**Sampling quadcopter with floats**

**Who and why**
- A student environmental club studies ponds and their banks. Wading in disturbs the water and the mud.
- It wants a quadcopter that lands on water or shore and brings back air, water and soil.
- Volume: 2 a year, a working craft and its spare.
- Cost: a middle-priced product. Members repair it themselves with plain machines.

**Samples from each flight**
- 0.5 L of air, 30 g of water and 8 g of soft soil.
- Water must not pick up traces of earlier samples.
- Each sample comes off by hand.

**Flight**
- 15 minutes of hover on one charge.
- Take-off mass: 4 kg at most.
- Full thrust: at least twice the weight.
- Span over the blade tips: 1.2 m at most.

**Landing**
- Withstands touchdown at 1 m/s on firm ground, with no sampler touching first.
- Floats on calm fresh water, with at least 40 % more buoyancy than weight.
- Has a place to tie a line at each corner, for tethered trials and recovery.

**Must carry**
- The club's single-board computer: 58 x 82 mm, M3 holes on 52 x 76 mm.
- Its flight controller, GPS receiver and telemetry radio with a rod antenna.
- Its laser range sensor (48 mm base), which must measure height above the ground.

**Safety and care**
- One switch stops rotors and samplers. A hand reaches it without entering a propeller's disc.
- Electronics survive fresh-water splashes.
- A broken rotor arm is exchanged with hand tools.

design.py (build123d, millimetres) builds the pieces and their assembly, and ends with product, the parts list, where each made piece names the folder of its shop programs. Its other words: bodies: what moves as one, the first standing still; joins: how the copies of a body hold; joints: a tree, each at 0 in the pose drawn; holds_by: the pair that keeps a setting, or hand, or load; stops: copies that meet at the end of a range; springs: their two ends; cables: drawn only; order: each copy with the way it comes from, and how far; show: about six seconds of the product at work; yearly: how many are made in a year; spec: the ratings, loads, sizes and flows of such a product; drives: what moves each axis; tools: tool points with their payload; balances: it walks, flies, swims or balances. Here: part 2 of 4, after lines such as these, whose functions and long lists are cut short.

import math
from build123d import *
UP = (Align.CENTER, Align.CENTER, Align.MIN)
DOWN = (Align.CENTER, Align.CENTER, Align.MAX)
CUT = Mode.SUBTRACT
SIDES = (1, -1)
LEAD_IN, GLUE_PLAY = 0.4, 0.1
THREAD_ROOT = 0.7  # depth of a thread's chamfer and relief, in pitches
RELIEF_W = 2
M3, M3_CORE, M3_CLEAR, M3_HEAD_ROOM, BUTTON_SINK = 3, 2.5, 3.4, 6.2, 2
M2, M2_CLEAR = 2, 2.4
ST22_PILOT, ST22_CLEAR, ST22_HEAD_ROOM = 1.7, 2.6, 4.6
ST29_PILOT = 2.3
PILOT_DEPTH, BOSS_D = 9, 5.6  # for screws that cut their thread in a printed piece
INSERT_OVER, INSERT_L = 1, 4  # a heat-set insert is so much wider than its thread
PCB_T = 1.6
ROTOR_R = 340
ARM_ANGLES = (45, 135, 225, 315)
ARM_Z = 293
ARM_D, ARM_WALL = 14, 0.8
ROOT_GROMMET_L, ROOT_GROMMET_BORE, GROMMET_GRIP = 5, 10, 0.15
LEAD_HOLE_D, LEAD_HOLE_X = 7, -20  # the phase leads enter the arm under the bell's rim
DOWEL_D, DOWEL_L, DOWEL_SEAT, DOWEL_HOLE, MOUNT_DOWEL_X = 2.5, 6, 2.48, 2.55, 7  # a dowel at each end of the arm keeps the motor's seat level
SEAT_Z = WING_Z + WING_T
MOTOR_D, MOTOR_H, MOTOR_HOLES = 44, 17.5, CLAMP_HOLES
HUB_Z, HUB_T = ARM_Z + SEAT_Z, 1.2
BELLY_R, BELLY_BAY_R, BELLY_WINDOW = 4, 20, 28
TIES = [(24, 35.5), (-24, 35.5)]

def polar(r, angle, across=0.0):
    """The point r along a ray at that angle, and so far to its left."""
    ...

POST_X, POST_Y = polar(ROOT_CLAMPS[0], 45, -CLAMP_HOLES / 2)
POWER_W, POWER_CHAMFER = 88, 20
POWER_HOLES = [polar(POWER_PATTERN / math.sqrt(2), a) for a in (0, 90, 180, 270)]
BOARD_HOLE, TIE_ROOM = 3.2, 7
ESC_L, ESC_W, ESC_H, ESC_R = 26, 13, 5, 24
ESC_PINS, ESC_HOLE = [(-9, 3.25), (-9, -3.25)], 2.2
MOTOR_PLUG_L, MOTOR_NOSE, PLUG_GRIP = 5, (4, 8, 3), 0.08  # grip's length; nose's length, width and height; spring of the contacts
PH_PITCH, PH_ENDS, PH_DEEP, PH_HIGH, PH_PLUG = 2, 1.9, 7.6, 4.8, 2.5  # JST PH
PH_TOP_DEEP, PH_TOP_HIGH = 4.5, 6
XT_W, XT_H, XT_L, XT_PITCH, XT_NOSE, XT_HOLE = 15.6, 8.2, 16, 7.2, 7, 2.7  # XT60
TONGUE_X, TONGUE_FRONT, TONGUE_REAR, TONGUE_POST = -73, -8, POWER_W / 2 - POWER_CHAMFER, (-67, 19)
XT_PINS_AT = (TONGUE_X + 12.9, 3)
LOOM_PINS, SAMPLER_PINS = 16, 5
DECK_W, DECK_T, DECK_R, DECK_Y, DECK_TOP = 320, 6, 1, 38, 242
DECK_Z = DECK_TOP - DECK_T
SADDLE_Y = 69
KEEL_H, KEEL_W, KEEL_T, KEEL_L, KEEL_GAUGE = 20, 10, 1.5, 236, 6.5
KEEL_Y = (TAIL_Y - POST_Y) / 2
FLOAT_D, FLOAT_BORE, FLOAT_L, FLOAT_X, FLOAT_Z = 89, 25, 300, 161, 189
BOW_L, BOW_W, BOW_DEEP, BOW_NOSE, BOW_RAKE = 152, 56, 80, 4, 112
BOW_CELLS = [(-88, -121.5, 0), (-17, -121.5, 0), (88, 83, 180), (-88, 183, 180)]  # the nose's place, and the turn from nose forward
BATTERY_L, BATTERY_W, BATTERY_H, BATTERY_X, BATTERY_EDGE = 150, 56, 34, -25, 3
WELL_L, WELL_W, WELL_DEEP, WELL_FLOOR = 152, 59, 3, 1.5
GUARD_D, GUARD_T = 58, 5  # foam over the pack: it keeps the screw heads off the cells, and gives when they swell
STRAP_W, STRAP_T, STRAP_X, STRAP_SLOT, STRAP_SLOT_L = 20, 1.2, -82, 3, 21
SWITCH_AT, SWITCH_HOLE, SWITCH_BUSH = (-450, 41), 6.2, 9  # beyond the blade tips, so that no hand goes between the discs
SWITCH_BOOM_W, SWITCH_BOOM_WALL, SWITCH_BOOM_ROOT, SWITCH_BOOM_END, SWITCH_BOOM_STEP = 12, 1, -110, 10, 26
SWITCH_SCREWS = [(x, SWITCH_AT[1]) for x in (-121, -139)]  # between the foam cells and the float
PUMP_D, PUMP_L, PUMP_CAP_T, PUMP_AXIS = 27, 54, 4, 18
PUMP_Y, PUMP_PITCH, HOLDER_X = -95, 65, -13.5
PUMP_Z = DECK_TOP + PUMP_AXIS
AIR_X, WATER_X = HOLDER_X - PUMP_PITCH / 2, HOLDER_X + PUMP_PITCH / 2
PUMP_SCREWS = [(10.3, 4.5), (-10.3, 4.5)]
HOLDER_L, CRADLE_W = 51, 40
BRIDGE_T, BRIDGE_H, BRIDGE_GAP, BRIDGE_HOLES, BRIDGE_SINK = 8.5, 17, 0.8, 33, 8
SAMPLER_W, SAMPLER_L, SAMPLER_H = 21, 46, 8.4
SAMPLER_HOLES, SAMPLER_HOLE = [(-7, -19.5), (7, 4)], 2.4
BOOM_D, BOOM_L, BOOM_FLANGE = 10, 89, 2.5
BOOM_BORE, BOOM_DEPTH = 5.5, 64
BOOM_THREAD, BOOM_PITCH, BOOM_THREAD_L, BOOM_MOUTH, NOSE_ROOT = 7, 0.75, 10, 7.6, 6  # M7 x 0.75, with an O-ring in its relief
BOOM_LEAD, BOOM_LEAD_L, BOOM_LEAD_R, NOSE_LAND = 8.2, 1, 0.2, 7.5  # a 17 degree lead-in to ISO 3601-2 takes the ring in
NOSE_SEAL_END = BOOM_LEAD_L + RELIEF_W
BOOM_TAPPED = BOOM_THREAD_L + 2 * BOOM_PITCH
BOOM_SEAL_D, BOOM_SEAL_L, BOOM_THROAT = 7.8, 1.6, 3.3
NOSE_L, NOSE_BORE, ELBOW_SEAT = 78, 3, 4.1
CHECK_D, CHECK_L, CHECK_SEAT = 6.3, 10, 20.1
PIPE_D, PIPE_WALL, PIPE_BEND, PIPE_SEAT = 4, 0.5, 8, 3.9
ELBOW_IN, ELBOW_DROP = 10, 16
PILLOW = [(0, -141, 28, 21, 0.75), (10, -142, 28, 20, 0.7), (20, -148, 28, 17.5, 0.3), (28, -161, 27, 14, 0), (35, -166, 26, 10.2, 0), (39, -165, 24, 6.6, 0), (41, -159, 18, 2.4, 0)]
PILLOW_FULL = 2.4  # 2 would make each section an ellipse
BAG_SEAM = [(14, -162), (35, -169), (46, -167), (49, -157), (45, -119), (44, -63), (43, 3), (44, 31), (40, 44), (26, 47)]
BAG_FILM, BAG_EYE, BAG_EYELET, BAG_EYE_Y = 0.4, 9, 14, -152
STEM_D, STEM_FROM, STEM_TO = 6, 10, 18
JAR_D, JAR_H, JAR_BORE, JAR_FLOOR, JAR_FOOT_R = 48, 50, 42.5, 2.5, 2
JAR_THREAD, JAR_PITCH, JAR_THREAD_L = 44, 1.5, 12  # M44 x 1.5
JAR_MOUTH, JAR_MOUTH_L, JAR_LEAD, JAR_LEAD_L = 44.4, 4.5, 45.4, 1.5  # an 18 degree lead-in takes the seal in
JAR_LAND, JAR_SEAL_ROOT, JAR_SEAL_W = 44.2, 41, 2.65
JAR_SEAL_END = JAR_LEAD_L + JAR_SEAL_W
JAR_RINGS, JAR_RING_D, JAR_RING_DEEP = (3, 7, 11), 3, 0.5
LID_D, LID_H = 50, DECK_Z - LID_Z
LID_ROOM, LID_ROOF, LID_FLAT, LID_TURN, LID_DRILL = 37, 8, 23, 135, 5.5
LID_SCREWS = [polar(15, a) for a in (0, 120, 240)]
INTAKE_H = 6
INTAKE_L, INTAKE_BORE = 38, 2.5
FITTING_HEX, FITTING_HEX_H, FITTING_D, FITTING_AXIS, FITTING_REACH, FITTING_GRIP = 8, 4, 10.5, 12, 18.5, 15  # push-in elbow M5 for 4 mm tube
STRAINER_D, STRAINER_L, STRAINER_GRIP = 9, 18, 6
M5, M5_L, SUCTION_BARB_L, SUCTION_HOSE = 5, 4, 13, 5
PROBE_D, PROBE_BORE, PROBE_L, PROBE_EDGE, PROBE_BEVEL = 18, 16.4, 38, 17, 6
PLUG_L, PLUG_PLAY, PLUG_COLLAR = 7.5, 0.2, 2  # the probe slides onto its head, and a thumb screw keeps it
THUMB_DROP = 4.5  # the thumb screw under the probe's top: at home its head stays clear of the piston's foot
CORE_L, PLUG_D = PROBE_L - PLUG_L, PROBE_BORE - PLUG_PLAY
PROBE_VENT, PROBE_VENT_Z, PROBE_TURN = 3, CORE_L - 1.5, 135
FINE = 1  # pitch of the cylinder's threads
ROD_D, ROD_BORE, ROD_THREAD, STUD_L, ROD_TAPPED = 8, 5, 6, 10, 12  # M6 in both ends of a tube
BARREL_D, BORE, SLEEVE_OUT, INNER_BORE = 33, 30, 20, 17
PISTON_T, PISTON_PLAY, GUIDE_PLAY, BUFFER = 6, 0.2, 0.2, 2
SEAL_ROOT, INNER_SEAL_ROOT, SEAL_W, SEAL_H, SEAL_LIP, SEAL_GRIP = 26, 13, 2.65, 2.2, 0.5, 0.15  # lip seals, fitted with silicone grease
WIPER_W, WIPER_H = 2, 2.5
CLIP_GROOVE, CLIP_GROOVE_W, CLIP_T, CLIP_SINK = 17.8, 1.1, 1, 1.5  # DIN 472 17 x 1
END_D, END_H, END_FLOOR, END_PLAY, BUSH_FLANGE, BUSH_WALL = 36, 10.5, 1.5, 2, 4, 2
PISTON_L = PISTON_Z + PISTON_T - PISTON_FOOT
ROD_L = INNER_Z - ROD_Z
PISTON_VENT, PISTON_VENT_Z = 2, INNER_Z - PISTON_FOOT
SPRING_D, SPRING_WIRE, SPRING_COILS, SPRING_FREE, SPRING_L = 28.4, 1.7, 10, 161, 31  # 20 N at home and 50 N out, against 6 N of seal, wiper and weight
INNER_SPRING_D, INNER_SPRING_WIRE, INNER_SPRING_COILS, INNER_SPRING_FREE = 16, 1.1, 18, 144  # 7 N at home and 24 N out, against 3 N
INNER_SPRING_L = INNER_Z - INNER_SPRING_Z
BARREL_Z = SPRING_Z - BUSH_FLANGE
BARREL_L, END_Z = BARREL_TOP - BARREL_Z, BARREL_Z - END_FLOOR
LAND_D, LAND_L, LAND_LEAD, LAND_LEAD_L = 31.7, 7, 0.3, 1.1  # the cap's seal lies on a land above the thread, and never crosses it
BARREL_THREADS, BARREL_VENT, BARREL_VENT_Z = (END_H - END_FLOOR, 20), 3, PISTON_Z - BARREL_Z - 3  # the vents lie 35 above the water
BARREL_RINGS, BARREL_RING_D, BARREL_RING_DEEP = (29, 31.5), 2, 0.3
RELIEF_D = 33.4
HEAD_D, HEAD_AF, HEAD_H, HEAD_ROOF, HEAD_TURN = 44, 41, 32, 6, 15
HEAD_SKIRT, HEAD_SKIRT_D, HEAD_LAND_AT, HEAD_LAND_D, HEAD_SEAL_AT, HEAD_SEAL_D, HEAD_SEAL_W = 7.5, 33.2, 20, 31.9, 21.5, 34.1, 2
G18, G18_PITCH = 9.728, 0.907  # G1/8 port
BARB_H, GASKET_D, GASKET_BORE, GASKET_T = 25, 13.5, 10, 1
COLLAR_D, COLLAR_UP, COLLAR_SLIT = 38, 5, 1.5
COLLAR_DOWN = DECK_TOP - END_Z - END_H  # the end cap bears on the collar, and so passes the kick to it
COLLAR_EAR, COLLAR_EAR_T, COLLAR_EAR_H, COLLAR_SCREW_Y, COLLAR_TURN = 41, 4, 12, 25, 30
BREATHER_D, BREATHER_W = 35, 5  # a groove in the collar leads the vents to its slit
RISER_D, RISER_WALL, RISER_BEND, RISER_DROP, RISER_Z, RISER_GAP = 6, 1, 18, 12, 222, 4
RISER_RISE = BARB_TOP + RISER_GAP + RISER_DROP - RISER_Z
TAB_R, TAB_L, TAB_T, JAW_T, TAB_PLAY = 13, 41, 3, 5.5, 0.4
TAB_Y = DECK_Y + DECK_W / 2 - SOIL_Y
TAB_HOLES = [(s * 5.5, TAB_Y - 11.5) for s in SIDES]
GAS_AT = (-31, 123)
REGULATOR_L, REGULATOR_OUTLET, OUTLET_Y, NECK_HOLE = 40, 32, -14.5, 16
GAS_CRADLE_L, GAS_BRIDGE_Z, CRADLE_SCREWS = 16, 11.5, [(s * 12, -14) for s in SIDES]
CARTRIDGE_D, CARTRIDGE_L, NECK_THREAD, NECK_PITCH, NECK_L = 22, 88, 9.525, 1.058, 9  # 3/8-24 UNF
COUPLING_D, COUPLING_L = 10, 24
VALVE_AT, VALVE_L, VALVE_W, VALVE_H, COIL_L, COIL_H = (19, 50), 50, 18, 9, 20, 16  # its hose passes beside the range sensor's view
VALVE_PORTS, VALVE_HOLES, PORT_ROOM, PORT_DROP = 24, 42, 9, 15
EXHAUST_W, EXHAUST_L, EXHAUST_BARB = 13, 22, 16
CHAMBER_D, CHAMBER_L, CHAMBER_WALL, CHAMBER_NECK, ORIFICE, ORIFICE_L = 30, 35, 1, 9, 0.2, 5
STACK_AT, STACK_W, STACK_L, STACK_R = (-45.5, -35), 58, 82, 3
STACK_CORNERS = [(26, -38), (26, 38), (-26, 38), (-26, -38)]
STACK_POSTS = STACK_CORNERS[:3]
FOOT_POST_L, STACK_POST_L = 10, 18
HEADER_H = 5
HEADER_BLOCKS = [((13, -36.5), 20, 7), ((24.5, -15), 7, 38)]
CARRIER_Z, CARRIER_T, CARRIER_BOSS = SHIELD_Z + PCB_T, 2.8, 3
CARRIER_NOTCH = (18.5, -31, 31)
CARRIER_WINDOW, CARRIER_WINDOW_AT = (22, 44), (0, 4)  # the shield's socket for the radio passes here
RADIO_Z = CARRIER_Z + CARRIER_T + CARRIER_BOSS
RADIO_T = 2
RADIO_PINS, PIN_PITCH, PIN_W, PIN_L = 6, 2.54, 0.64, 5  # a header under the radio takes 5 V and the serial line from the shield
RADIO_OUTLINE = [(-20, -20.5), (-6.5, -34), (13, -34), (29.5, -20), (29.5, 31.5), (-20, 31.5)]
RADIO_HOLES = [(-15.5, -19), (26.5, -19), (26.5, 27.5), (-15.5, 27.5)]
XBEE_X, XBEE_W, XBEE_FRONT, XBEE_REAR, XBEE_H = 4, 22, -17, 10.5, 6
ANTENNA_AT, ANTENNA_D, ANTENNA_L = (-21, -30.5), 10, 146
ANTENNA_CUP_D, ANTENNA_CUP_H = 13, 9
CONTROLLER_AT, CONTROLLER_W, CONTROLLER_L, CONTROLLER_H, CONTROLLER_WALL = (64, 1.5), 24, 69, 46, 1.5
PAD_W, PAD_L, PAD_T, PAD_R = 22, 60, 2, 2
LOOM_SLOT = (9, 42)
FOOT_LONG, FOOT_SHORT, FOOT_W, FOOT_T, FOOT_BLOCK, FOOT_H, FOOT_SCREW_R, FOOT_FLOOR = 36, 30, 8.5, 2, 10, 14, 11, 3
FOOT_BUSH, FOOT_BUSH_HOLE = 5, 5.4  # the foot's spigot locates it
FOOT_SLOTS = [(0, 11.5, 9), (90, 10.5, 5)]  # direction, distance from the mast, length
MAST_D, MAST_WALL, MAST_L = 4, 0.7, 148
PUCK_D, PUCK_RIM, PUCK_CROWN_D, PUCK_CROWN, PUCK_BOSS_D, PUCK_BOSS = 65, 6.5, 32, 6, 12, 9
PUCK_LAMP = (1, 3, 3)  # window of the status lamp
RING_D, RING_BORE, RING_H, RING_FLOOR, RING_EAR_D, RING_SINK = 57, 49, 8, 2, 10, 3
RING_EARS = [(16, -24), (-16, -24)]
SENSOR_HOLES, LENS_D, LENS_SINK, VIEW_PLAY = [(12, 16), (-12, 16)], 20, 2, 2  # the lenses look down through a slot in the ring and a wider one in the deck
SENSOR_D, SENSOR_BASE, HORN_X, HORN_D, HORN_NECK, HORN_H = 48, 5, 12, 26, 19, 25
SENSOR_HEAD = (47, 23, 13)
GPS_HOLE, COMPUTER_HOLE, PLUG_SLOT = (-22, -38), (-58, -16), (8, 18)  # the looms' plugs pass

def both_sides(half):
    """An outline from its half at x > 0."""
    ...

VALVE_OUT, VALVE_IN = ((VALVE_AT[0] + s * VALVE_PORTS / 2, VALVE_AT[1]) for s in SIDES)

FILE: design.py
def make_boom():
    with BuildPart() as boom:
        Cylinder(PUMP_D / 2, BOOM_FLANGE, align=UP)
        Cylinder(BOOM_D / 2, BOOM_L, align=UP)
        chamfer(boom.edges().group_by(Axis.Z)[-1], LEAD_IN / 2)
        Hole(BOOM_THROAT / 2)
        Cylinder(BOOM_SEAL_D / 2, BOOM_SEAL_L, align=UP, mode=CUT)
        with Locations((0, 0, BOOM_L)):
            Hole(BOOM_BORE / 2, BOOM_DEPTH)
            CounterBoreHole(CHECK_D / 2, BOOM_THREAD / 2, BOOM_TAPPED, CHECK_SEAT)
            Hole(BOOM_MOUTH / 2, NOSE_SEAL_END)
            Cone(BOOM_MOUTH / 2, BOOM_LEAD / 2, BOOM_LEAD_L, align=DOWN, mode=CUT)
        lead_in = boom.faces().filter_by(GeomType.CONE).sort_by(Axis.Z)[0]
        fillet(lead_in.edges().filter_by(GeomType.CIRCLE), BOOM_LEAD_R)
        with Locations(*PUMP_SCREWS):
            Hole(M2_CLEAR / 2)
    return boom.part


def make_boom_nose():
    with BuildPart() as nose:
        Cylinder(BOOM_D / 2, NOSE_L, align=UP)
        chamfer(nose.edges().filter_by(GeomType.CIRCLE), LEAD_IN / 2)
        Cylinder(BOOM_THREAD / 2, BOOM_THREAD_L, align=DOWN)
        chamfer(nose.edges().group_by(Axis.Z)[0], (BOOM_THREAD - NOSE_ROOT) / 2)
        Cylinder(NOSE_LAND / 2, BOOM_LEAD_L, align=DOWN)
        with BuildSketch(Plane.XY.offset(-NOSE_SEAL_END)):
            Circle(BOOM_THREAD / 2)
            Circle(NOSE_ROOT / 2, mode=CUT)
        extrude(amount=RELIEF_W, mode=CUT)
        with Locations((0, 0, NOSE_L)):
            CounterBoreHole(NOSE_BORE / 2, ELBOW_SEAT / 2, ELBOW_IN)
    return nose.part


def make_elbow():
    with BuildPart() as elbow:
        with BuildLine(Plane.XZ) as path:
            level = Line((0, 0), (ELBOW_IN, 0))
            JernArc(level @ 1, level % 1, PIPE_BEND, -90)
            Line((ELBOW_IN + PIPE_BEND, -PIPE_BEND), (ELBOW_IN + PIPE_BEND, -PIPE_BEND - ELBOW_DROP))
        with BuildSketch(Plane.YZ):
            Circle(PIPE_D / 2)
            Circle(PIPE_D / 2 - PIPE_WALL, mode=CUT)
        sweep(path=path.line)
    return elbow.part


def make_check_valve():
    with BuildPart() as valve:
        Cylinder(CHECK_D / 2 + 0.04, CHECK_L, align=UP)
        chamfer(valve.edges().filter_by(GeomType.CIRCLE), LEAD_IN)
        Hole(1.25)
    return valve.part


def pillow(inset):
    rows = [(-x, *rest) for x, *rest in reversed(PILLOW[1:])] + PILLOW
    turns = [math.radians(a) for a in range(0, 360, 15)]
    oval = [[math.copysign(abs(v) ** (2 / PILLOW_FULL), v) for v in (math.cos(t), math.sin(t))] for t in turns]
    with BuildPart() as body:
        for x, front, rear, high, sink in rows:
            with BuildSketch(Plane.YZ.offset(x * (1 - inset / PILLOW[-1][0]))):
                with BuildLine():
                    points = [((front + rear) / 2 + u * ((rear - front) / 2 - inset), v * (high * (1 + sink * min(u, 0) ** 3) - inset)) for u, v in oval]
                    add(Edge.make_spline([Vector(p) for p in points], periodic=True, parameters=list(range(len(points) + 1))))
                make_face()
        loft()
    return body.part


def make_air_bag():
    outside, inside = pillow(0), pillow(BAG_FILM)
    with BuildPart() as bag:
        with BuildSketch():
            with BuildLine():
                Spline(*both_sides(BAG_SEAM), periodic=True)
            make_face()
            with Locations((0, BAG_EYE_Y)):
                Circle(BAG_EYE / 2, mode=CUT)
        extrude(amount=BAG_FILM, both=True)
        with BuildSketch(), Locations((0, BAG_EYE_Y)):
            Circle(BAG_EYELET / 2)
            Circle(BAG_EYE / 2, mode=CUT)
        extrude(amount=2 * BAG_FILM, both=True)
        add(outside)
        add(inside, mode=CUT)
        with Locations((0, 0, STEM_FROM)):
            Cylinder(STEM_D / 2, STEM_TO - STEM_FROM, align=UP)
            Cylinder(PIPE_SEAT / 2, STEM_TO - STEM_FROM, align=UP, mode=CUT)
    return bag.part


# ---------------------------------------------------------------- Water sampler

def make_jar():
    with BuildPart() as jar:
        Cylinder(JAR_D / 2, JAR_H, align=UP)
        fillet(jar.edges().group_by(Axis.Z)[0], JAR_FOOT_R)
        with Locations((0, 0, JAR_H)):
            Hole(JAR_BORE / 2, JAR_H - JAR_FLOOR)
            CounterBoreHole(JAR_THREAD / 2, JAR_MOUTH / 2, JAR_MOUTH_L, JAR_THREAD_L + JAR_PITCH)
            Cone(JAR_MOUTH / 2, JAR_LEAD / 2, JAR_LEAD_L, align=DOWN, mode=CUT)
        with Locations(*[(0, 0, JAR_H - z) for z in JAR_RINGS]):
            Torus((JAR_D + JAR_RING_D) / 2 - JAR_RING_DEEP, JAR_RING_D / 2, mode=CUT)
    return jar.part


def make_jar_cap():
    with BuildPart() as cap:
        Cylinder(LID_D / 2, LID_H, align=UP)
        Cylinder(JAR_LAND / 2, JAR_LEAD_L, align=DOWN)
        Cylinder(JAR_SEAL_ROOT / 2, JAR_SEAL_END, align=DOWN)
        with Locations((0, 0, -JAR_SEAL_END)):
            Cylinder(JAR_THREAD / 2, JAR_THREAD_L - JAR_SEAL_END, align=DOWN)
        chamfer(cap.edges().group_by(Axis.Z)[0], THREAD_ROOT * JAR_PITCH)
        with Locations((0, 0, LID_H - LID_ROOF)):
            Cylinder(LID_ROOM / 2, 2 * LID_H, align=DOWN, mode=CUT)
        with Locations((LID_FLAT, 0, 0)):
            Box(LID_D, LID_D, LID_H, align=(Align.MIN, Align.CENTER, Align.MIN), mode=CUT)
        with BuildSketch(Plane.YZ), Locations((0, INTAKE_H)):
            Circle((M5 + INSERT_OVER) / 2)
        extrude(amount=LID_D, mode=CUT)
        Hole((M5 + INSERT_OVER) / 2)
        with Locations(*[(x, y, LID_H) for x, y in LID_SCREWS]):
            Hole((M3 + INSERT_OVER) / 2, LID_DRILL)
    return cap.part


def make_intake_pipe():
    with BuildPart() as pipe:
        Cylinder(PIPE_D / 2, INTAKE_L, align=UP)
        Hole(INTAKE_BORE / 2)
    return pipe.part


def make_push_in_elbow():
    """Thread to -z; the tube goes in from +x."""
    with BuildPart() as elbow:
        with BuildSketch():
            RegularPolygon(FITTING_HEX / 2, 6, major_radius=False)
        extrude(amount=FITTING_HEX_H)
        Cylinder(M5 / 2, M5_L, align=DOWN)
        with Locations((0, 0, FITTING_HEX_H)):
            Cylinder(FITTING_D / 2, FITTING_AXIS - FITTING_HEX_H + FITTING_D / 2, align=UP)
        fillet(elbow.edges().group_by(Axis.Z)[-1], 1)
        with Locations(Plane((FITTING_REACH, 0, FITTING_AXIS), z_dir=(1, 0, 0))):
            Cylinder(FITTING_D / 2 - 1.2, FITTING_REACH, align=DOWN)
            CounterBoreHole(INTAKE_BORE / 2, PIPE_SEAT / 2, FITTING_GRIP, FITTING_REACH + 1)
        with Locations((0, 0, FITTING_AXIS + 1)):
            Hole(INTAKE_BORE / 2, FITTING_AXIS + M5_L + 1)
    return elbow.part


def make_strainer():
    with BuildPart() as strainer:
        Cylinder(STRAINER_D / 2, STRAINER_L, align=DOWN)
        chamfer(strainer.edges().filter_by(GeomType.CIRCLE), 1)
        CounterBoreHole(PIPE_D / 2 - PIPE_WALL, PIPE_SEAT / 2, STRAINER_GRIP, STRAINER_L - 2)
        with Locations(*[(0, 0, -STRAINER_L + z) for z in (4, 6, 8)]), PolarLocations(0, 2, angular_range=180):
            Cylinder(0.5, STRAINER_D, rotation=(90, 0, 0), mode=CUT)
    return strainer.part


def hose_barb(thread, thread_l, hexagon, hexagon_h, hose, length, bore):
    """Thread to -z, three barbs to +z."""
    step = (length - hexagon_h) / 4
    with BuildPart() as barb:
        with BuildSketch():
            RegularPolygon(hexagon / 2, 6, major_radius=False)
        extrude(amount=hexagon_h)
        Cone(0.475 * hexagon + 1.7 * hexagon_h, 0.475 * hexagon, hexagon_h, align=UP, mode=Mode.INTERSECT)
        Cylinder(thread / 2, thread_l, align=DOWN)
        Cylinder(hose / 2, hexagon_h + step, align=UP)
        with Locations(*[(0, 0, hexagon_h + k * step) for k in (1, 2, 3)]):
            Cone(0.62 * hose, 0.49 * hose, step, align=UP)
        Hole(bore / 2)
    return barb.part


def make_suction_barb():
    return hose_barb(M5, M5_L, FITTING_HEX, 3, 3, SUCTION_BARB_L, 2)


# ---------------------------------------------------------------- Soil sampler

def make_probe():
    with BuildPart() as probe:
        Cone(PROBE_EDGE / 2, PROBE_D / 2, PROBE_BEVEL, align=UP)
        with Locations((0, 0, PROBE_BEVEL)):
            Cylinder(PROBE_D / 2, PROBE_L - PROBE_BEVEL, align=UP)
        Hole(PROBE_BORE / 2)
        with Locations((0, 0, PROBE_VENT_Z)):
            Cylinder(PROBE_VENT / 2, 2 * PROBE_D, rotation=(90, 0, 0), mode=CUT)  # lets air out above the soil
        with Locations(Plane.YZ), Locations((0, PROBE_L - THUMB_DROP)):
            Cylinder(BOARD_HOLE / 2, PROBE_D, align=UP, mode=CUT)
    return probe.part


def stud(way):
    """Half the section of the M6 stud that goes into the rod, up (1) or down (-1) from z = 0, with its relief and chamfer."""
    r, lead = ROD_THREAD / 2, THREAD_ROOT * FINE
    return [(x, way * z) for x, z in ((0, 0), (0, STUD_L), (r - lead, STUD_L), (r, STUD_L - lead), (r, RELIEF_W), (r - lead, RELIEF_W), (r - lead, 0))]


def make_probe_head():
    with BuildPart() as head:
        Cylinder(PLUG_D / 2, PLUG_COLLAR + PLUG_L, align=DOWN)
        chamfer(head.edges().group_by(Axis.Z)[0], LEAD_IN)
        Cylinder(PROBE_D / 2, PLUG_COLLAR, align=DOWN)
        with BuildSketch(Plane.XZ):
            Polygon(*stud(1), align=None)
        revolve(axis=Axis.Z)
        with Locations(Plane.YZ), Locations((0, -PLUG_COLLAR - THUMB_DROP)):
            Hole(M3_CORE / 2)
            Cylinder(M3 / 2, PROBE_D, align=UP, mode=CUT)
    return head.part


def make_piston_rod():
    with BuildPart() as rod:
        Cylinder(ROD_D / 2, ROD_L, align=UP)
        chamfer(rod.edges().filter_by(GeomType.CIRCLE), LEAD_IN)
        Hole(ROD_BORE / 2)
        with Locations((0, 0, 0), (0, 0, ROD_L - ROD_TAPPED)):
            Cylinder(ROD_THREAD / 2, ROD_TAPPED, align=UP, mode=CUT)
    return rod.part


def piston_disc(bore, root):
    with BuildPart() as disc:
        Cylinder((bore - PISTON_PLAY) / 2, PISTON_T, align=UP)
        chamfer(disc.edges().filter_by(GeomType.CIRCLE), LEAD_IN)
        with BuildSketch(Plane.XY.offset(PISTON_T / 2)):
            Circle(bore / 2)
            Circle(root / 2, mode=CUT)
        extrude(amount=SEAL_W / 2, both=True, mode=CUT)
    return disc.part


def make_piston():
    """The first stage: its hollow rod is the barrel of the second."""
    disc = piston_disc(BORE, SEAL_ROOT)
    with BuildPart() as piston:
        Cylinder(SLEEVE_OUT / 2, PISTON_L, align=UP)
        chamfer(piston.edges().group_by(Axis.Z)[0], LEAD_IN)
        with Locations((0, 0, PISTON_L - PISTON_T)):
            add(disc)
        with Locations((0, 0, PISTON_L)):
            CounterBoreHole((ROD_D + END_PLAY) / 2, INNER_BORE / 2, PISTON_L - END_FLOOR)
        chamfer(piston.edges().group_by(Axis.Z)[-1].sort_by(SortBy.RADIUS)[0], LEAD_IN)
        with Locations((0, 0, PISTON_L - CLIP_SINK)):
            Cylinder(CLIP_GROOVE / 2, CLIP_GROOVE_W, align=DOWN, mode=CUT)
        with Locations(Plane.YZ), Locations((0, PISTON_VENT_Z)):
            Cylinder(PISTON_VENT / 2, SLEEVE_OUT, align=UP, mode=CUT)  # vents the inner spring's room
    return piston.part


def make_inner_piston():
    """Its crown is closed, so that no gas passes the seal by way of the thread."""
    disc = piston_disc(INNER_BORE, INNER_SEAL_ROOT)
    with BuildPart() as piston:
        add(disc)
        with BuildSketch(Plane.XZ):
            Polygon(*stud(-1), align=None)
        revolve(axis=Axis.Z)
    return piston.part


def make_barrel():
    r, bore, land, edge = BARREL_D / 2, BORE / 2, LAND_D / 2, LEAD_IN / 2
    with BuildPart() as barrel:
        with BuildSketch(Plane.XZ):
            Polygon((bore, LEAD_IN), (bore + LEAD_IN, 0), (r - LEAD_IN, 0), (r, LEAD_IN), (r, BARREL_L - LAND_L - (r - land)), (land, BARREL_L - LAND_L),
                    (land, BARREL_L - LAND_LEAD_L), (land - LAND_LEAD, BARREL_L), (bore + edge, BARREL_L), (bore, BARREL_L - edge), align=None)
        revolve(axis=Axis.Z)
        with Locations(*[(0, 0, BARREL_L - z) for z in BARREL_RINGS]):
            Torus((BARREL_D + BARREL_RING_D) / 2 - BARREL_RING_DEEP, BARREL_RING_D / 2, mode=CUT)
        with Locations((0, 0, BARREL_VENT_Z)):
            Cylinder(BARREL_VENT / 2, 2 * BARREL_D, rotation=(0, 90, 0), mode=CUT)  # vents the spring's room
    return barrel.part


def make_cylinder_cap():
    steps = [(HEAD_SKIRT_D, HEAD_SKIRT), (BARREL_D, HEAD_LAND_AT), (HEAD_LAND_D, HEAD_H - HEAD_ROOF)]
    with BuildPart() as cap:
        with BuildSketch():
            RegularPolygon(HEAD_AF / 2, 6, major_radius=False)
            Circle(HEAD_D / 2, mode=Mode.INTERSECT)
        extrude(amount=HEAD_H)
        for d, deep in steps:
            Cylinder(d / 2, deep, align=UP, mode=CUT)
        chamfer(cap.faces().sort_by(Axis.Z)[0].inner_wires()[0].edges(), LEAD_IN)
        with Locations((0, 0, HEAD_LAND_AT)):
            Cylinder(RELIEF_D / 2, RELIEF_W, align=DOWN, mode=CUT)
        with Locations((0, 0, HEAD_SEAL_AT)):
            Cylinder(HEAD_SEAL_D / 2, HEAD_SEAL_W, align=UP, mode=CUT)
        Hole(G18 / 2)
    return cap.part


def make_end_cap():
    with BuildPart() as cap:
        Cylinder(END_D / 2, END_H, align=UP)
        chamfer(cap.edges().filter_by(GeomType.CIRCLE), LEAD_IN)
        with Locations((0, 0, END_FLOOR)):
            Cylinder(BARREL_D / 2, END_H, align=UP, mode=CUT)
            Cylinder(RELIEF_D / 2, RELIEF_W, align=UP, mode=CUT)
        Hole((SLEEVE_OUT + END_PLAY) / 2)
    return cap.part


def rod_bush(rod, bore, spring):
    """Guides a rod and is its stop. The spring stands on its flange, which holds the wiper down."""
    with BuildPart() as bush:
        Cylinder((bore - PISTON_PLAY) / 2, BUSH_FLANGE, align=UP)
        Cylinder(rod / 2 + BUSH_WALL, BUSH_FLANGE + spring - BUFFER, align=UP)
        chamfer(bush.edges().group_by(Axis.Z)[0], 2 * LEAD_IN)
        Hole((rod + GUIDE_PLAY) / 2)
        chamfer(bush.edges().group_by(Axis.Z)[-1], LEAD_IN)
        Cylinder(rod / 2 + WIPER_W, WIPER_H, align=UP, mode=CUT)
    return bush.part


def make_guide_bush():
    return rod_bush(SLEEVE_OUT, BORE, SPRING_L)


def make_inner_bush():
    return rod_bush(ROD_D, INNER_BORE, INNER_SPRING_L)


def coil_spring(d, wire, length):
    with BuildPart() as spring:
        Cylinder(d / 2, length, align=UP)
        Hole(d / 2 - wire)
    return spring.part


def make_return_spring():
    return coil_spring(SPRING_D, SPRING_WIRE, SPRING_L)


def make_inner_spring():
    return coil_spring(INNER_SPRING_D, INNER_SPRING_WIRE, INNER_SPRING_L)


def make_cylinder_collar():
    """Origin on the cylinder's axis, level with the deck's top. Two screws pass its tab, the deck's tail beam and its jaw; one closes its ears on barrel and gas pipe."""
    jaw_z = -DECK_T - TAB_PLAY - JAW_T
    with BuildPart() as collar:
        with BuildSketch(Plane.XY.offset(jaw_z)):
            with Locations((0, TAB_R - TAB_L)):
                Circle(TAB_R)
            Rectangle(2 * TAB_R, TAB_L - TAB_R, align=(Align.CENTER, Align.MAX))
        extrude(amount=TAB_T - jaw_z)
        with Locations((0, TAB_Y, 0)):
            Box(COLLAR_D, TAB_L, DECK_T + TAB_PLAY, align=(Align.CENTER, Align.MAX, Align.MAX), mode=CUT)
        with Locations((0, 0, COLLAR_UP)):
            Cylinder(COLLAR_D / 2, COLLAR_DOWN + COLLAR_UP, align=DOWN)
            Box(2 * COLLAR_EAR_T + COLLAR_SLIT, COLLAR_EAR, COLLAR_EAR_H, rotation=(0, 0, COLLAR_TURN), align=(Align.CENTER, Align.MIN, Align.MAX))
        Hole(BARREL_D / 2)
        chamfer(collar.edges().filter_by(GeomType.CIRCLE).filter_by(lambda e: abs(e.radius - BARREL_D / 2) < 0.01).sort_by(Axis.Z)[-1], LEAD_IN)
        with Locations((0, 0, BARREL_Z + BARREL_VENT_Z - DECK_TOP)):
            Cylinder(BREATHER_D / 2, BREATHER_W, mode=CUT)
        with Locations(Rot(0, 0, COLLAR_TURN)):
            Box(COLLAR_SLIT, 2 * COLLAR_EAR, 4 * COLLAR_DOWN, align=(Align.CENTER, Align.MIN, Align.CENTER), mode=CUT)
            with Locations((0, COLLAR_SCREW_Y, COLLAR_UP - COLLAR_EAR_H / 2)):
                Cylinder(M3_CLEAR / 2, COLLAR_D, rotation=(0, 90, 0), mode=CUT)
            with Locations((0, 2 * RISER_BEND)):
                Hole(RISER_D / 2)
        with Locations(*TAB_HOLES):
            Hole(M3_CLEAR / 2)
    return collar.part


def make_gas_pipe():
    with BuildPart() as pipe:
        with BuildLine(Plane.XZ) as path:
            rise = Line((0, 0), (0, RISER_RISE))
            JernArc(rise @ 1, rise % 1, RISER_BEND, -180)
            Line((2 * RISER_BEND, RISER_RISE), (2 * RISER_BEND, RISER_RISE - RISER_DROP))
        with BuildSketch():
            Circle(RISER_D / 2)
            Circle(RISER_D / 2 - RISER_WALL, mode=CUT)
        sweep(path=path.line)
    return pipe.part


def make_gas_barb():
    return hose_barb(G18, 7, 14, 5, 6, BARB_H, 4)


def make_regulator_cradle():
    with BuildPart() as cradle:
        Box(CRADLE_W, PUMP_AXIS, GAS_CRADLE_L, align=(Align.CENTER, Align.MAX, Align.MIN))
        Hole(PUMP_D / 2)
        with Locations(Plane.XZ), Locations(*[(s * BRIDGE_HOLES / 2, GAS_BRIDGE_Z) for s in SIDES]):
            Cylinder(ST22_PILOT / 2, PILOT_DEPTH, align=UP, mode=CUT)
        with Locations(*CRADLE_SCREWS):
            Cylinder(ST29_PILOT / 2, PILOT_DEPTH, align=UP, mode=CUT)
    return cradle.part


def make_regulator():
    """Along x from the cartridge's socket; the outlet points to -y."""
    with BuildPart() as regulator:
        with BuildSketch(Plane.YZ):
            Circle(PUMP_D / 2)
        extrude(amount=REGULATOR_L)
        chamfer(regulator.edges().filter_by(GeomType.CIRCLE), 1.5)
        with BuildSketch(Plane.YZ):
            Circle(NECK_THREAD / 2)
        extrude(amount=NECK_L, mode=CUT)
        with Locations(Plane((REGULATOR_OUTLET, OUTLET_Y, 0), z_dir=(0, -1, 0))):
            Cylinder(COUPLING_D / 2, 4, align=DOWN)
            Hole(M5 / 2, 6)
    return regulator.part


def make_cartridge():
    r, neck = CARTRIDGE_D / 2, NECK_THREAD / 2
    with BuildPart() as cartridge:
        with BuildSketch(Plane.XZ):
            with BuildLine():
                Polyline((0, CARTRIDGE_L - NECK_L), (0, -NECK_L), (neck, -NECK_L), (neck, 2))
                Spline((neck, 2), (r, 18), tangents=((0, 1), (0, 1)))
                Line((r, 18), (r, CARTRIDGE_L - NECK_L - r))
                RadiusArc((r, CARTRIDGE_L - NECK_L - r), (0, CARTRIDGE_L - NECK_L), -r)
            make_face()
        revolve(axis=Axis.Z)
    return cartridge.part


def make_quick_coupling():
    with BuildPart() as coupling:
        Cylinder(COUPLING_D / 2 - 1, COUPLING_L, align=UP)
        Cylinder(COUPLING_D / 2, COUPLING_L / 2, align=UP)
        Cylinder(M5 / 2, M5_L, align=DOWN)
        Hole(1.25)
    return coupling.part


def make_solenoid_valve():
    with BuildPart() as valve:
        Box(VALVE_L, VALVE_W, VALVE_H, align=UP)
        Box(COIL_L, VALVE_W, VALVE_H + COIL_H, align=UP)
        fillet(valve.edges().filter_by(Axis.Z), 2)
        with GridLocations(VALVE_PORTS, 0, 2, 1):
            Cylinder(M5 / 2, 6, align=UP, mode=CUT)
        with GridLocations(VALVE_HOLES, 0, 2, 1):
            Cylinder(M3 / 2, 6, align=UP, mode=CUT)
    return valve.part


def make_shot_chamber():
    with BuildPart() as chamber:
        with Locations((0, 0, -CHAMBER_NECK)):
            Cylinder(CHAMBER_D / 2, CHAMBER_L, align=DOWN)
        fillet(chamber.edges().filter_by(GeomType.CIRCLE), 2 * CHAMBER_WALL)
        Cylinder(FITTING_HEX / 2, CHAMBER_NECK + CHAMBER_L + M5_L, align=DOWN)
        Cylinder(M5 / 2, M5_L, align=UP)
        with Locations((0, 0, -CHAMBER_NECK - CHAMBER_WALL)):
            Cylinder(CHAMBER_D / 2 - CHAMBER_WALL, CHAMBER_L - 2 * CHAMBER_WALL, align=DOWN, mode=CUT)
            Cylinder(M5 / 2, CHAMBER_L + M5_L, align=DOWN, mode=CUT)
        Hole(INTAKE_BORE / 2)
    return chamber.part


def make_orifice():
    with BuildPart() as orifice:
        with BuildSketch():
            RegularPolygon(FITTING_HEX / 2, 6, major_radius=False)
            Circle(M5 / 2, mode=CUT)
        extrude(amount=ORIFICE_L)
        with Locations((0, 0, -M5_L)):
            Cylinder(M5 / 2, M5_L + LEAD_IN, align=UP)
        Hole(ORIFICE / 2)
    return orifice.part


def make_exhaust_valve():
    with BuildPart() as valve:
        Cylinder(M5 / 2, M5_L, align=UP)
        Cylinder(FITTING_HEX / 2, PORT_DROP, align=DOWN)
        with Locations((0, 0, -PORT_DROP)):
            Box(EXHAUST_W, EXHAUST_L, EXHAUST_W)
            Cylinder(4, EXHAUST_W, rotation=(0, 90, 0), align=UP)  # silencer
        with BuildSketch(Plane.XZ):
            with Locations((0, -PORT_DROP)):
                Circle(3.3)
        extrude(amount=-EXHAUST_L / 2 - EXHAUST_BARB)
    return valve.part


# ---------------------------------------------------------------- Supply and boards

def make_battery():
    with BuildPart() as battery:
        Box(BATTERY_L, BATTERY_W, BATTERY_H, align=UP)
        fillet(battery.edges(), BATTERY_EDGE)
    return battery.part


def make_battery_guard():
    with BuildPart() as guard:
        with BuildSketch():
            Circle(GUARD_D / 2)
            Circle(BELLY_WINDOW / 2, mode=CUT)
            with Locations(*POWER_HOLES):
                Circle(M3_HEAD_ROOM / 2, mode=CUT)
        extrude(amount=GUARD_T)
    return guard.part


def make_battery_strap():
    high = WELL_FLOOR + BATTERY_H
    with BuildPart() as strap:
        with BuildSketch(Plane.YZ):
            with Locations((0, high / 2)):
                RectangleRounded(BATTERY_W + 2 * STRAP_T, high + 2 * STRAP_T, 2 * STRAP_T)
                RectangleRounded(BATTERY_W, high, STRAP_T, mode=CUT)
        extrude(amount=STRAP_W / 2, both=True)
    return strap.part


def make_power_board():
    with BuildPart() as board:
        with BuildSketch() as outline:
            Rectangle(POWER_W, POWER_W)
            chamfer(outline.vertices(), POWER_CHAMFER)
            with Locations((TONGUE_X, TONGUE_FRONT)):
                Rectangle(-TONGUE_X, TONGUE_REAR - TONGUE_FRONT, align=Align.MIN)
        extrude(amount=PCB_T)
        with Locations(*POWER_HOLES, TONGUE_POST):
            Hole(BOARD_HOLE / 2)
        with Locations(*TIES):
            Hole(TIE_ROOM / 2)
        with Locations(XT_PINS_AT), GridLocations(0, XT_PITCH, 1, 2):
            Hole(XT_HOLE / 2)
        with PolarLocations(ESC_R, len(ARM_ANGLES), ARM_ANGLES[0]), Locations(*ESC_PINS):
            Hole(ESC_HOLE / 2)
    return board.part


def make_sampler_board():
    with BuildPart() as board:
        Box(SAMPLER_W, SAMPLER_L, PCB_T, align=UP)
        with Locations(*SAMPLER_HOLES):
            Hole(SAMPLER_HOLE / 2)
    return board.part


def make_speed_controller():
    with BuildPart() as esc:
        Box(ESC_L, ESC_W, ESC_H, align=UP)
        with Locations((0, 0, ESC_H)), GridLocations(0, 2.4, 1, 5):
            Box(ESC_L - 8, 1.2, 1.2, align=DOWN, mode=CUT)  # cooling fins
        with Locations((ESC_L / 2, 0, ESC_H / 2)):
            Box(*MOTOR_NOSE, align=(Align.MAX, Align.CENTER, Align.CENTER), mode=CUT)
    return esc.part


def make_motor_plug():
    long, wide, high = MOTOR_NOSE
    with BuildPart() as plug:
        Box(MOTOR_PLUG_L, wide + 1, high + 1.5, align=(Align.MIN, Align.CENTER, Align.CENTER))
        Box(long, wide + PLUG_GRIP, high + PLUG_GRIP, align=(Align.MAX, Align.CENTER, Align.CENTER))
    return plug.part


def side_socket(pins):
    """A JST PH socket with its keyed plug in it; the mouth lies at x = 0 and faces +x."""
    wide = pins * PH_PITCH + PH_ENDS
    with BuildPart() as socket:
        Box(PH_DEEP, wide, PH_HIGH, align=(Align.MAX, Align.CENTER, Align.MIN))
        with Locations((0, 0, PH_HIGH / 2)):
            Box(PH_PLUG, wide - 0.8, PH_HIGH - 1, align=(Align.MIN, Align.CENTER, Align.CENTER))
        with Locations((0, 0, PH_HIGH)):
            Box(PH_DEEP, wide - 4.6, 0.5, align=DOWN, mode=CUT)  # keyway
    return socket.part


def top_socket(pins):
    wide = pins * PH_PITCH + PH_ENDS
    with BuildPart() as socket:
        Box(wide, PH_TOP_DEEP, PH_TOP_HIGH, align=UP)
        Box(wide - 0.8, PH_TOP_DEEP - 1, PH_TOP_HIGH + PH_PLUG, align=UP)
    return socket.part


def xt60_face(play):
    with BuildSketch() as face:
        Rectangle(XT_W - 2 + play, XT_H - 2 + play)
        chamfer(face.vertices().group_by(Axis.X)[0], 2)  # the key
    return face.sketch


def make_battery_socket():
    mouth = xt60_face(0)
    with BuildPart() as socket:
        Box(XT_L, XT_W, XT_H, align=(Align.MAX, Align.CENTER, Align.MIN))
        with BuildSketch(Plane.YZ):
            with Locations((0, XT_H / 2)):
                add(mouth)
        extrude(amount=-XT_NOSE, mode=CUT)
    return socket.part


def make_battery_plug():
    nose = xt60_face(PLUG_GRIP)
    with BuildPart() as plug:
        Box(XT_L - XT_NOSE, XT_W, XT_H, align=(Align.MIN, Align.CENTER, Align.MIN))
        with BuildSketch(Plane.YZ):
            with Locations((0, XT_H / 2)):
                add(nose)
        extrude(amount=-XT_NOSE)
    return plug.part

def make_arming_switch():
    """Origin on its shoulder, behind the panel."""
    with BuildPart() as switch:
        Box(13, 8, 10, align=DOWN)
        Box(10, 4, 14, align=DOWN)  # potted lugs
        Cylinder(3, SWITCH_BUSH, align=UP)
        Cone(1.3, 1.6, SWITCH_BUSH + 11, align=UP)
    return switch.part


def make_switch_boom():
    """Origin under the switch, where the lower half is sawn away to let the switch in from below."""
    bore = SWITCH_BOOM_W - 2 * SWITCH_BOOM_WALL
    with BuildPart() as boom:
        with BuildSketch(Plane.YZ.offset(-SWITCH_BOOM_END)):
            with Locations((0, SWITCH_BOOM_W / 2)):
                Rectangle(SWITCH_BOOM_W, SWITCH_BOOM_W)
                Rectangle(bore, bore, mode=CUT)
        extrude(amount=SWITCH_BOOM_ROOT - SWITCH_AT[0] + SWITCH_BOOM_END)
        with Locations((-SWITCH_BOOM_END, 0, 0)):
            Box(SWITCH_BOOM_STEP, SWITCH_BOOM_W, SWITCH_BOOM_W / 2, align=(Align.MIN, Align.CENTER, Align.MIN), mode=CUT)
        Hole(SWITCH_HOLE / 2)
        with Locations(*[(x - SWITCH_AT[0], 0, SWITCH_BOOM_W) for x, _ in SWITCH_SCREWS]):
            CounterBoreHole(M3_CLEAR / 2, M3_HEAD_ROOM / 2, SWITCH_BOOM_W - SWITCH_BOOM_WALL)  # the heads stand on the lower wall
    return boom.part


def make_switch_nut():
    with BuildPart() as nut:
        with BuildSketch():
            RegularPolygon(4, 6, major_radius=False)
            Circle(3, mode=CUT)
        extrude(amount=1.6)
    return nut.part


# ---------------------------------------------------------------- Avionics

def make_computer_board():
    with BuildPart() as board:
        with BuildSketch():
            RectangleRounded(STACK_W, STACK_L, STACK_R)
        extrude(amount=PCB_T)
        with Locations(*STACK_CORNERS):
            Hole(BOARD_HOLE / 2)
        with Locations((COMPUTER_HOLE[0] - STACK_AT[0], COMPUTER_HOLE[1] - STACK_AT[1])):
            Box(PH_TOP_DEEP, 6 * PH_PITCH + PH_ENDS, PH_TOP_HIGH, align=DOWN)  # supply and serial socket
    return board.part


def make_computer_header():
    with BuildPart() as header:
        for at, w, l in HEADER_BLOCKS:
            with Locations(at):
                Box(w, l, HEADER_H, align=UP)
        with Locations((6.5, -18)):
            Box(31, 32, 2, align=UP)  # processor under its heat sink
            with GridLocations(4, 0, 7, 1):
                Box(1.2, 28, 10, align=UP)
    return header.part


def make_usb_port():
    """Two USB A sockets, one above the other, facing +x."""
    with BuildPart() as port:
        Box(16, 13, 14, align=(Align.MAX, Align.CENTER, Align.MIN))
        with BuildSketch(Plane.YZ):
            with Locations((0, 3.5), (0, 10.5)):
                Rectangle(12, 4.6)
                with Locations((0, 1)):
                    Rectangle(10, 1.5, mode=CUT)
        extrude(amount=-8, mode=CUT)
    return port.part


def make_network_port():
    with BuildPart() as port:
        Box(20, 15, 13.5, align=(Align.MAX, Align.CENTER, Align.MIN))
        with BuildSketch(Plane.YZ):
            with Locations((0, 7.5)):
                Rectangle(11.7, 7)  # RJ45
            with Locations((0, 3)):
                Rectangle(4, 3)
        extrude(amount=-12, mode=CUT)
    return port.part


def make_shield():
    with BuildPart() as shield:
        with BuildSketch():
            RectangleRounded(STACK_W, STACK_L, STACK_R)
        extrude(amount=PCB_T)
        with Locations(*STACK_CORNERS):
            Hole(BOARD_HOLE / 2)
        for at, w, l in HEADER_BLOCKS:
            with Locations(at):
                Box(w, l, STACK_POST_L - HEADER_H, align=DOWN)
        with Locations((*CARRIER_WINDOW_AT, PCB_T)):
            Box(PIN_PITCH, RADIO_PINS * PIN_PITCH, RADIO_Z - CARRIER_Z - LEAD_IN, align=UP)  # socket for the radio
            with GridLocations(0, PIN_PITCH, 1, RADIO_PINS):
                Box(PIN_W, PIN_W, RADIO_Z - CARRIER_Z, align=UP, mode=CUT)
    return shield.part


def make_antenna_plate():
    x, front, rear = CARRIER_NOTCH
    with BuildPart() as plate:
        with BuildSketch():
            RectangleRounded(STACK_W, STACK_L, STACK_R)
            with Locations((x, front)):
                Rectangle(STACK_W, rear - front, align=Align.MIN, mode=CUT)
            with Locations(*RADIO_HOLES):
                Circle(BOSS_D / 2)
            with Locations(*RADIO_HOLES[1:3]):
                Rectangle(2 * BOSS_D, BOSS_D, align=(Align.MAX, Align.CENTER))
            with Locations(CARRIER_WINDOW_AT):
                RectangleRounded(*CARRIER_WINDOW, STACK_R, mode=CUT)
        extrude(amount=CARRIER_T)
        with Locations(*RADIO_HOLES):
            Cylinder(BOSS_D / 2, CARRIER_T + CARRIER_BOSS, align=UP)
            Hole(ST22_PILOT / 2)
        with Locations(ANTENNA_AT):
            Cylinder(ANTENNA_CUP_D / 2, CARRIER_T + ANTENNA_CUP_H, align=UP)
        with Locations((*ANTENNA_AT, CARRIER_T)):
            Cylinder((ANTENNA_D + GLUE_PLAY) / 2, ANTENNA_CUP_H, align=UP, mode=CUT)
        with Locations(*STACK_POSTS):
            Hole(M3_CLEAR / 2)
    return plate.part


def make_radio_board():
    with BuildPart() as board:
        with BuildSketch():
            Polygon(*RADIO_OUTLINE, align=None)
        extrude(amount=RADIO_T)
        with Locations(*RADIO_HOLES):
            Hole(SAMPLER_HOLE / 2)
        with Locations(*[(XBEE_X + s * (XBEE_W / 2 - 1), (XBEE_FRONT + XBEE_REAR) / 2 - 2, RADIO_T) for s in SIDES]):
            Box(2, 22, XBEE_H - 1.5, align=UP)
        with Locations(CARRIER_WINDOW_AT), GridLocations(0, PIN_PITCH, 1, RADIO_PINS):
            Box(PIN_W, PIN_W, PIN_L, align=DOWN)
    return board.part


def make_radio_module():
    with BuildPart() as module:
        with BuildSketch():
            Polygon(*both_sides([(4, XBEE_FRONT - 6), (XBEE_W / 2, XBEE_FRONT), (XBEE_W / 2, XBEE_REAR)]), align=None)
        extrude(amount=1.5)
    return module.part


def make_radio_jack():
    """RP-SMA, facing -y."""
    with BuildPart() as jack:
        with BuildSketch(Plane.XZ):
            RegularPolygon(4, 6, major_radius=False)
        extrude(amount=3)
        with BuildSketch(Plane.XZ):
            Circle(3.2)
            Circle(2.2, mode=CUT)
        extrude(amount=7)
    return jack.part


def make_radio_pins():
    with BuildPart() as pins:
        Box(2, 16 * PIN_PITCH, 0.8, align=UP)
        with GridLocations(0, PIN_PITCH, 1, 16):
            Box(PIN_W, PIN_W, PIN_L, align=UP)
    return pins.part


def make_radio_port():
    with BuildPart() as port:
        Box(7.5, 5.5, 2.8, align=UP)
        with Locations((0, 1, 0.4)):
            Box(6.7, 5.5, 2, align=UP, mode=CUT)
    return port.part


def make_antenna():
    with BuildPart() as antenna:
        Cylinder(ANTENNA_D / 2, ANTENNA_L, align=UP)
        fillet(antenna.edges().group_by(Axis.Z)[-1], 3.5)
    return antenna.part


def make_controller_case():
    with BuildPart() as case:
        Box(CONTROLLER_W, CONTROLLER_L, CONTROLLER_H, align=UP)
        fillet(case.edges().filter_by(Axis.X), 2.5)
        with Locations((0, 0, CONTROLLER_WALL)):
            Box(CONTROLLER_W - 2 * CONTROLLER_WALL, CONTROLLER_L - 2 * CONTROLLER_WALL, CONTROLLER_H - 2 * CONTROLLER_WALL, align=UP, mode=CUT)
        with BuildSketch(Plane.XY.offset(CONTROLLER_H)):
            with Locations((-2.5, 3)):
                Rectangle(1.6, 12)  # memory card
            with Locations((-4.5, 8)):
                Rectangle(3, 7.5)  # USB
        extrude(amount=-CONTROLLER_WALL, mode=CUT)
        with BuildSketch(Plane.YZ.offset(CONTROLLER_W / 2)):
            with Locations((18, 22)):
                Rectangle(5, 5)  # status lamp
        extrude(amount=-CONTROLLER_WALL, mode=CUT)
        Box(PH_TOP_DEEP, LOOM_PINS * PH_PITCH + PH_ENDS, CONTROLLER_WALL, align=UP, mode=CUT)
    return case.part


def make_controller_board():
    with BuildPart() as board:
        with Locations((PH_TOP_DEEP / 2 + PCB_T / 2, 0, CONTROLLER_WALL)):
            Box(PCB_T, CONTROLLER_L - 2 * CONTROLLER_WALL, CONTROLLER_H - 2 * CONTROLLER_WALL, align=UP)
        Box(PH_TOP_DEEP, LOOM_PINS * PH_PITCH + PH_ENDS, PH_DEEP, align=UP)
        Box(PH_TOP_DEEP - 1, LOOM_PINS * PH_PITCH + PH_ENDS - 0.8, PH_PLUG, align=DOWN)  # the loom's plug in its socket
        with Locations((0, -14, 26), (0, 12, 26)):
            Box(PH_TOP_DEEP, 16, 16)  # processor and inertial sensors
    return board.part


def make_controller_pad():
    with BuildPart() as pad:
        with BuildSketch():
            RectangleRounded(PAD_W, PAD_L, PAD_R)
            SlotOverall(LOOM_SLOT[1], LOOM_SLOT[0], rotation=90, mode=CUT)
        extrude(amount=PAD_T)
    return pad.part


def make_gps_foot():
    with BuildPart() as foot:
        with BuildSketch():
            Rectangle(FOOT_LONG, FOOT_W)
            Rectangle(FOOT_W, FOOT_SHORT)
            for angle, r, length in FOOT_SLOTS:
                with PolarLocations(r, 2, angle):
                    SlotOverall(length, M3_CLEAR, mode=CUT)
        extrude(amount=FOOT_T)
        Cylinder(FOOT_BUSH / 2, HUB_T, align=DOWN)
        Box(FOOT_BLOCK, FOOT_BLOCK, FOOT_H, align=UP)
        chamfer(foot.edges().group_by(Axis.Z)[-1], 2 * LEAD_IN)
        with Locations((0, 0, FOOT_H)):
            Hole((MAST_D + GLUE_PLAY) / 2, FOOT_H - FOOT_FLOOR)
    return foot.part


def make_gps_mast():
    with BuildPart() as mast:
        Cylinder(MAST_D / 2, MAST_L, align=UP)
        Hole(MAST_D / 2 - MAST_WALL)
    return mast.part


def make_gps_puck():
    with BuildPart() as puck:
        Cylinder(PUCK_D / 2, PUCK_RIM, align=UP)
        with Locations((0, 0, PUCK_RIM)):
            Cone(PUCK_D / 2, PUCK_CROWN_D / 2, PUCK_CROWN, align=UP)
        with Locations((PUCK_D / 2, 0, PUCK_RIM / 2)):
            Box(*PUCK_LAMP, mode=CUT)
        Cylinder(PUCK_BOSS_D / 2, PUCK_BOSS, align=DOWN)
        Cylinder((MAST_D + GLUE_PLAY) / 2, PUCK_BOSS, align=DOWN, mode=CUT)
    return puck.part


def make_sensor_ring():
    with BuildPart() as ring:
        with BuildSketch() as outline:
            Circle(RING_D / 2)
            with Locations(*RING_EARS):
                Circle(RING_EAR_D / 2)
            fillet(outline.vertices().filter_by(lambda v: v.Y < -1 and abs(math.hypot(v.X, v.Y) - RING_D / 2) < 0.01), RING_EAR_D / 2)
            SlotCenterToCenter(2 * HORN_X, LENS_D, mode=CUT)
        extrude(amount=RING_H)
        with Locations((0, 0, RING_H)):
            Hole(RING_BORE / 2, RING_H - RING_FLOOR)
            with Locations(*RING_EARS):
                CounterBoreHole(M3_CLEAR / 2, M3_HEAD_ROOM / 2, RING_SINK)
            with Locations(*SENSOR_HOLES):
                Hole(M3_CLEAR / 2)
    return ring.part


def make_range_sensor():
    long, wide, high = SENSOR_HEAD
    with BuildPart() as sensor:
        with Locations((0, 0, SENSOR_BASE - 1)), GridLocations(2 * HORN_X, 0, 2, 1):
            Cone(HORN_D / 2, HORN_NECK / 2, HORN_H + 1, align=UP)
        Cylinder(SENSOR_D / 2, 2 * HORN_H, align=UP, mode=Mode.INTERSECT)
        Cylinder(SENSOR_D / 2, SENSOR_BASE, align=UP)
        with BuildSketch(Plane.XY.offset(SENSOR_BASE + HORN_H)) as head:
            with Locations((1, 0)):
                Rectangle(long, wide)
            fillet(head.vertices().group_by(Axis.X)[-1], wide / 2 - 0.5)
            fillet(head.vertices().group_by(Axis.X)[0], 2.5)
        extrude(amount=high)
        with Locations((long / 2 + 1, 0, SENSOR_BASE + HORN_H + high - 3)):
            Box(6, 8, 3, mode=CUT)  # service port
        with GridLocations(2 * HORN_X, 0, 2, 1):
            Cylinder(LENS_D / 2, LENS_SINK, align=UP, mode=CUT)
        with Locations(*SENSOR_HOLES):
            Cylinder(M3 / 2, SENSOR_BASE, align=UP, mode=CUT)
    return sensor.part


# ---------------------------------------------------------------- Standard parts

def screw(d, length, head, high, key, dome=0.0):
    """The head stands on z = 0. key: across the flats of its socket; dome: how far its rim is rounded off."""
    with BuildPart() as body:
        Cylinder(head / 2, high, align=UP)
        fillet(body.edges().group_by(Axis.Z)[-1], dome or high / 10)
        Cylinder(d / 2, length, align=DOWN)
        chamfer(body.edges().group_by(Axis.Z)[0], d / 9)
        with BuildSketch(Plane.XY.offset(high)):
            RegularPolygon(key / 2, 6, major_radius=False)
        extrude(amount=-0.6 * high, mode=CUT)
    return body.part


def button_screw(length):
    return screw(M3, length, 5.7, 1.65, 2, 1.4)  # ISO 7380


def cap_screw(length):
    return screw(M3, length, 5.5, 3, 2.5)  # ISO 4762


def tapping_screw(d, length):
    head, high = {2.2: (4.2, 1.8), 2.9: (5.5, 2.4)}[d]
    with BuildPart() as body:
        Cylinder(head / 2, high, align=UP)
        fillet(body.edges().group_by(Axis.Z)[-1], high / 2)
        Cylinder(d / 2, length - 0.8 * d, align=DOWN)
        with Locations((0, 0, -length)):
            Cone(0.1 * d, d / 2, 0.8 * d, align=UP)
        with Locations((0, 0, high)), PolarLocations(0, 2, angular_range=180):
            Box(0.5 * head, 0.12 * head, high / 2, align=DOWN, mode=CUT)
    return body.part


def make_lock_nut():
    with BuildPart() as nut:
        with BuildSketch():
            RegularPolygon(2.75, 6, major_radius=False)
        extrude(amount=2.4)
        Cone(2.75, 6.9, 2.4, align=UP, mode=Mode.INTERSECT)
        Cylinder(2.6, 4, align=UP)
        chamfer(nut.edges().group_by(Axis.Z)[-1], LEAD_IN)
        Hole(M3 / 2)
    return nut.part


def sleeve(d, bore, length):
    with BuildPart() as body:
        Cylinder(d / 2, length, align=UP)
        chamfer(body.edges().filter_by(GeomType.CIRCLE), 0.2)
        Hole(bore / 2)
    return body.part


def make_lead_grommet():
    with BuildPart() as grommet:
        Cylinder(LEAD_HOLE_D / 2 + GROMMET_GRIP, DOWEL_L, align=DOWN)
        Cylinder(LEAD_HOLE_D / 2 + 0.5, 0.8, align=UP)
        Hole(LEAD_HOLE_D / 2 - 0.75)
    return grommet.part


def make_root_grommet():
    with BuildPart() as grommet:
        Cylinder(ARM_D / 2 - ARM_WALL + GROMMET_GRIP, ROOT_GROMMET_L, align=UP)
        Cylinder(ARM_D / 2, 0.8, align=DOWN)
        Hole(ROOT_GROMMET_BORE / 2)
    return grommet.part


def make_dowel():
    with BuildPart() as dowel:
        Cylinder(DOWEL_D / 2, DOWEL_L, align=UP)
        chamfer(dowel.edges().filter_by(GeomType.CIRCLE), 0.2)
    return dowel.part


def heat_set_insert(d):
    with BuildPart() as insert:
        Cylinder((d + INSERT_OVER) / 2, INSERT_L, align=DOWN)
        Hole(d / 2)
    return insert.part


def make_stack_post():
    with BuildPart() as body:
        with BuildSketch():
            RegularPolygon(2.5, 6, major_radius=False)
        extrude(amount=STACK_POST_L)
        Cylinder(M3 / 2, 6, align=DOWN)
        with Locations((0, 0, STACK_POST_L)):
            Hole(M3 / 2, 7)
    return body.part


def make_thumb_screw():
    """DIN 653 M3 x 6."""
    head, high, length, grooves = 12, 2.5, 6, 34
    with BuildPart() as body:
        Cylinder(head / 2, high, align=UP)
        with PolarLocations(head / 2, grooves):
            Box(0.6, 0.6, high, rotation=(0, 0, 45), align=UP, mode=CUT)
        Cylinder(M3 / 2, length, align=DOWN)
        chamfer(body.edges().group_by(Axis.Z)[0], 0.3)
    return body.part


def make_circlip():
    with BuildPart() as clip:
        with BuildSketch():
            lugs = [polar(INNER_BORE / 2 - 1.7, s * 30) for s in SIDES]
            Circle(CLIP_GROOVE / 2)
            Circle(CLIP_GROOVE / 2 - 2, mode=CUT)
            Polygon((0, 0), *(polar(INNER_BORE, s * 25) for s in (-1, 1)), align=None, mode=CUT)
            with Locations(*lugs):
                Circle(1.7)
                Circle(0.85, mode=CUT)
        extrude(amount=CLIP_T)
    return clip.part


def lip_seal(root, bore):
    """A U-cup with its lips up."""
    inner, outer = root / 2 - SEAL_GRIP, bore / 2 + SEAL_GRIP
    with BuildPart() as seal:
        with BuildSketch(Plane.XZ):
            Polygon((root / 2, 0), (bore / 2 - SEAL_GRIP, 0), (outer, SEAL_H), (outer - SEAL_LIP, SEAL_H), ((inner + outer) / 2, SEAL_H / 2), (inner + SEAL_LIP, SEAL_H), (inner, SEAL_H), align=None)
        revolve(axis=Axis.Z)
    return seal.part


def wiper(rod):
    """A scraper ring with its lip down."""
    inner, outer = rod / 2 - SEAL_GRIP, rod / 2 + WIPER_W + SEAL_GRIP
    with BuildPart() as ring:
        with BuildSketch(Plane.XZ):
            Polygon((inner, 0), (inner + SEAL_LIP, 0), ((inner + outer) / 2, WIPER_H / 2), (outer - 2 * SEAL_LIP, 0), (outer, 0), (outer, WIPER_H), (inner + SEAL_LIP, WIPER_H), align=None)
        revolve(axis=Axis.Z)
    return ring.part


def o_ring(bore, cord):
    with BuildPart() as ring:
        Torus((bore + cord) / 2, cord / 2)
    return ring.part


# ---------------------------------------------------------------- Places

FLIP = Rot(180, 0, 0)
ARMS = [Rot(0, 0, a) * Pos(0, 0, ARM_Z) for a in ARM_ANGLES]
MOTORS = [arm * Pos(ROTOR_R, 0, SEAT_Z) for arm in ARMS]
PROPS = [motor * Pos(0, 0, MOTOR_H) * Rot(0, 0, 90) for motor in MOTORS]
FLOATS = [Pos(0, DECK_Y, FLOAT_Z) * Rot(0, 0, a) * Pos(FLOAT_X, 0, 0) for a in (0, 180)]
SADDLES = [hull * Pos(0, s * SADDLE_Y, 0) for hull in FLOATS for s in SIDES]
CELLS = [Pos(x, y, DECK_Z) * Rot(0, 0, turn) * Plane.YZ.offset(-BOW_W / 2).location for x, y, turn in BOW_CELLS]
KEELS = [Pos(0, KEEL_Y, DECK_Z) * Rot(0, 0, s * 90) * Pos(0, POST_X + KEEL_GAUGE, 0) * FLIP for s in SIDES]
GAS = Pos(*GAS_AT, DECK_TOP)
CHAMBER_INLET = Pos(*VALVE_IN, DECK_TOP - CHAMBER_NECK - CHAMBER_L - M5_L) * Rot(0, 0, 180) * FLIP
PUMPS = [Pos(x, PUMP_Y, PUMP_Z) * Rot(90, 0, 0) for x in (AIR_X, WATER_X)]
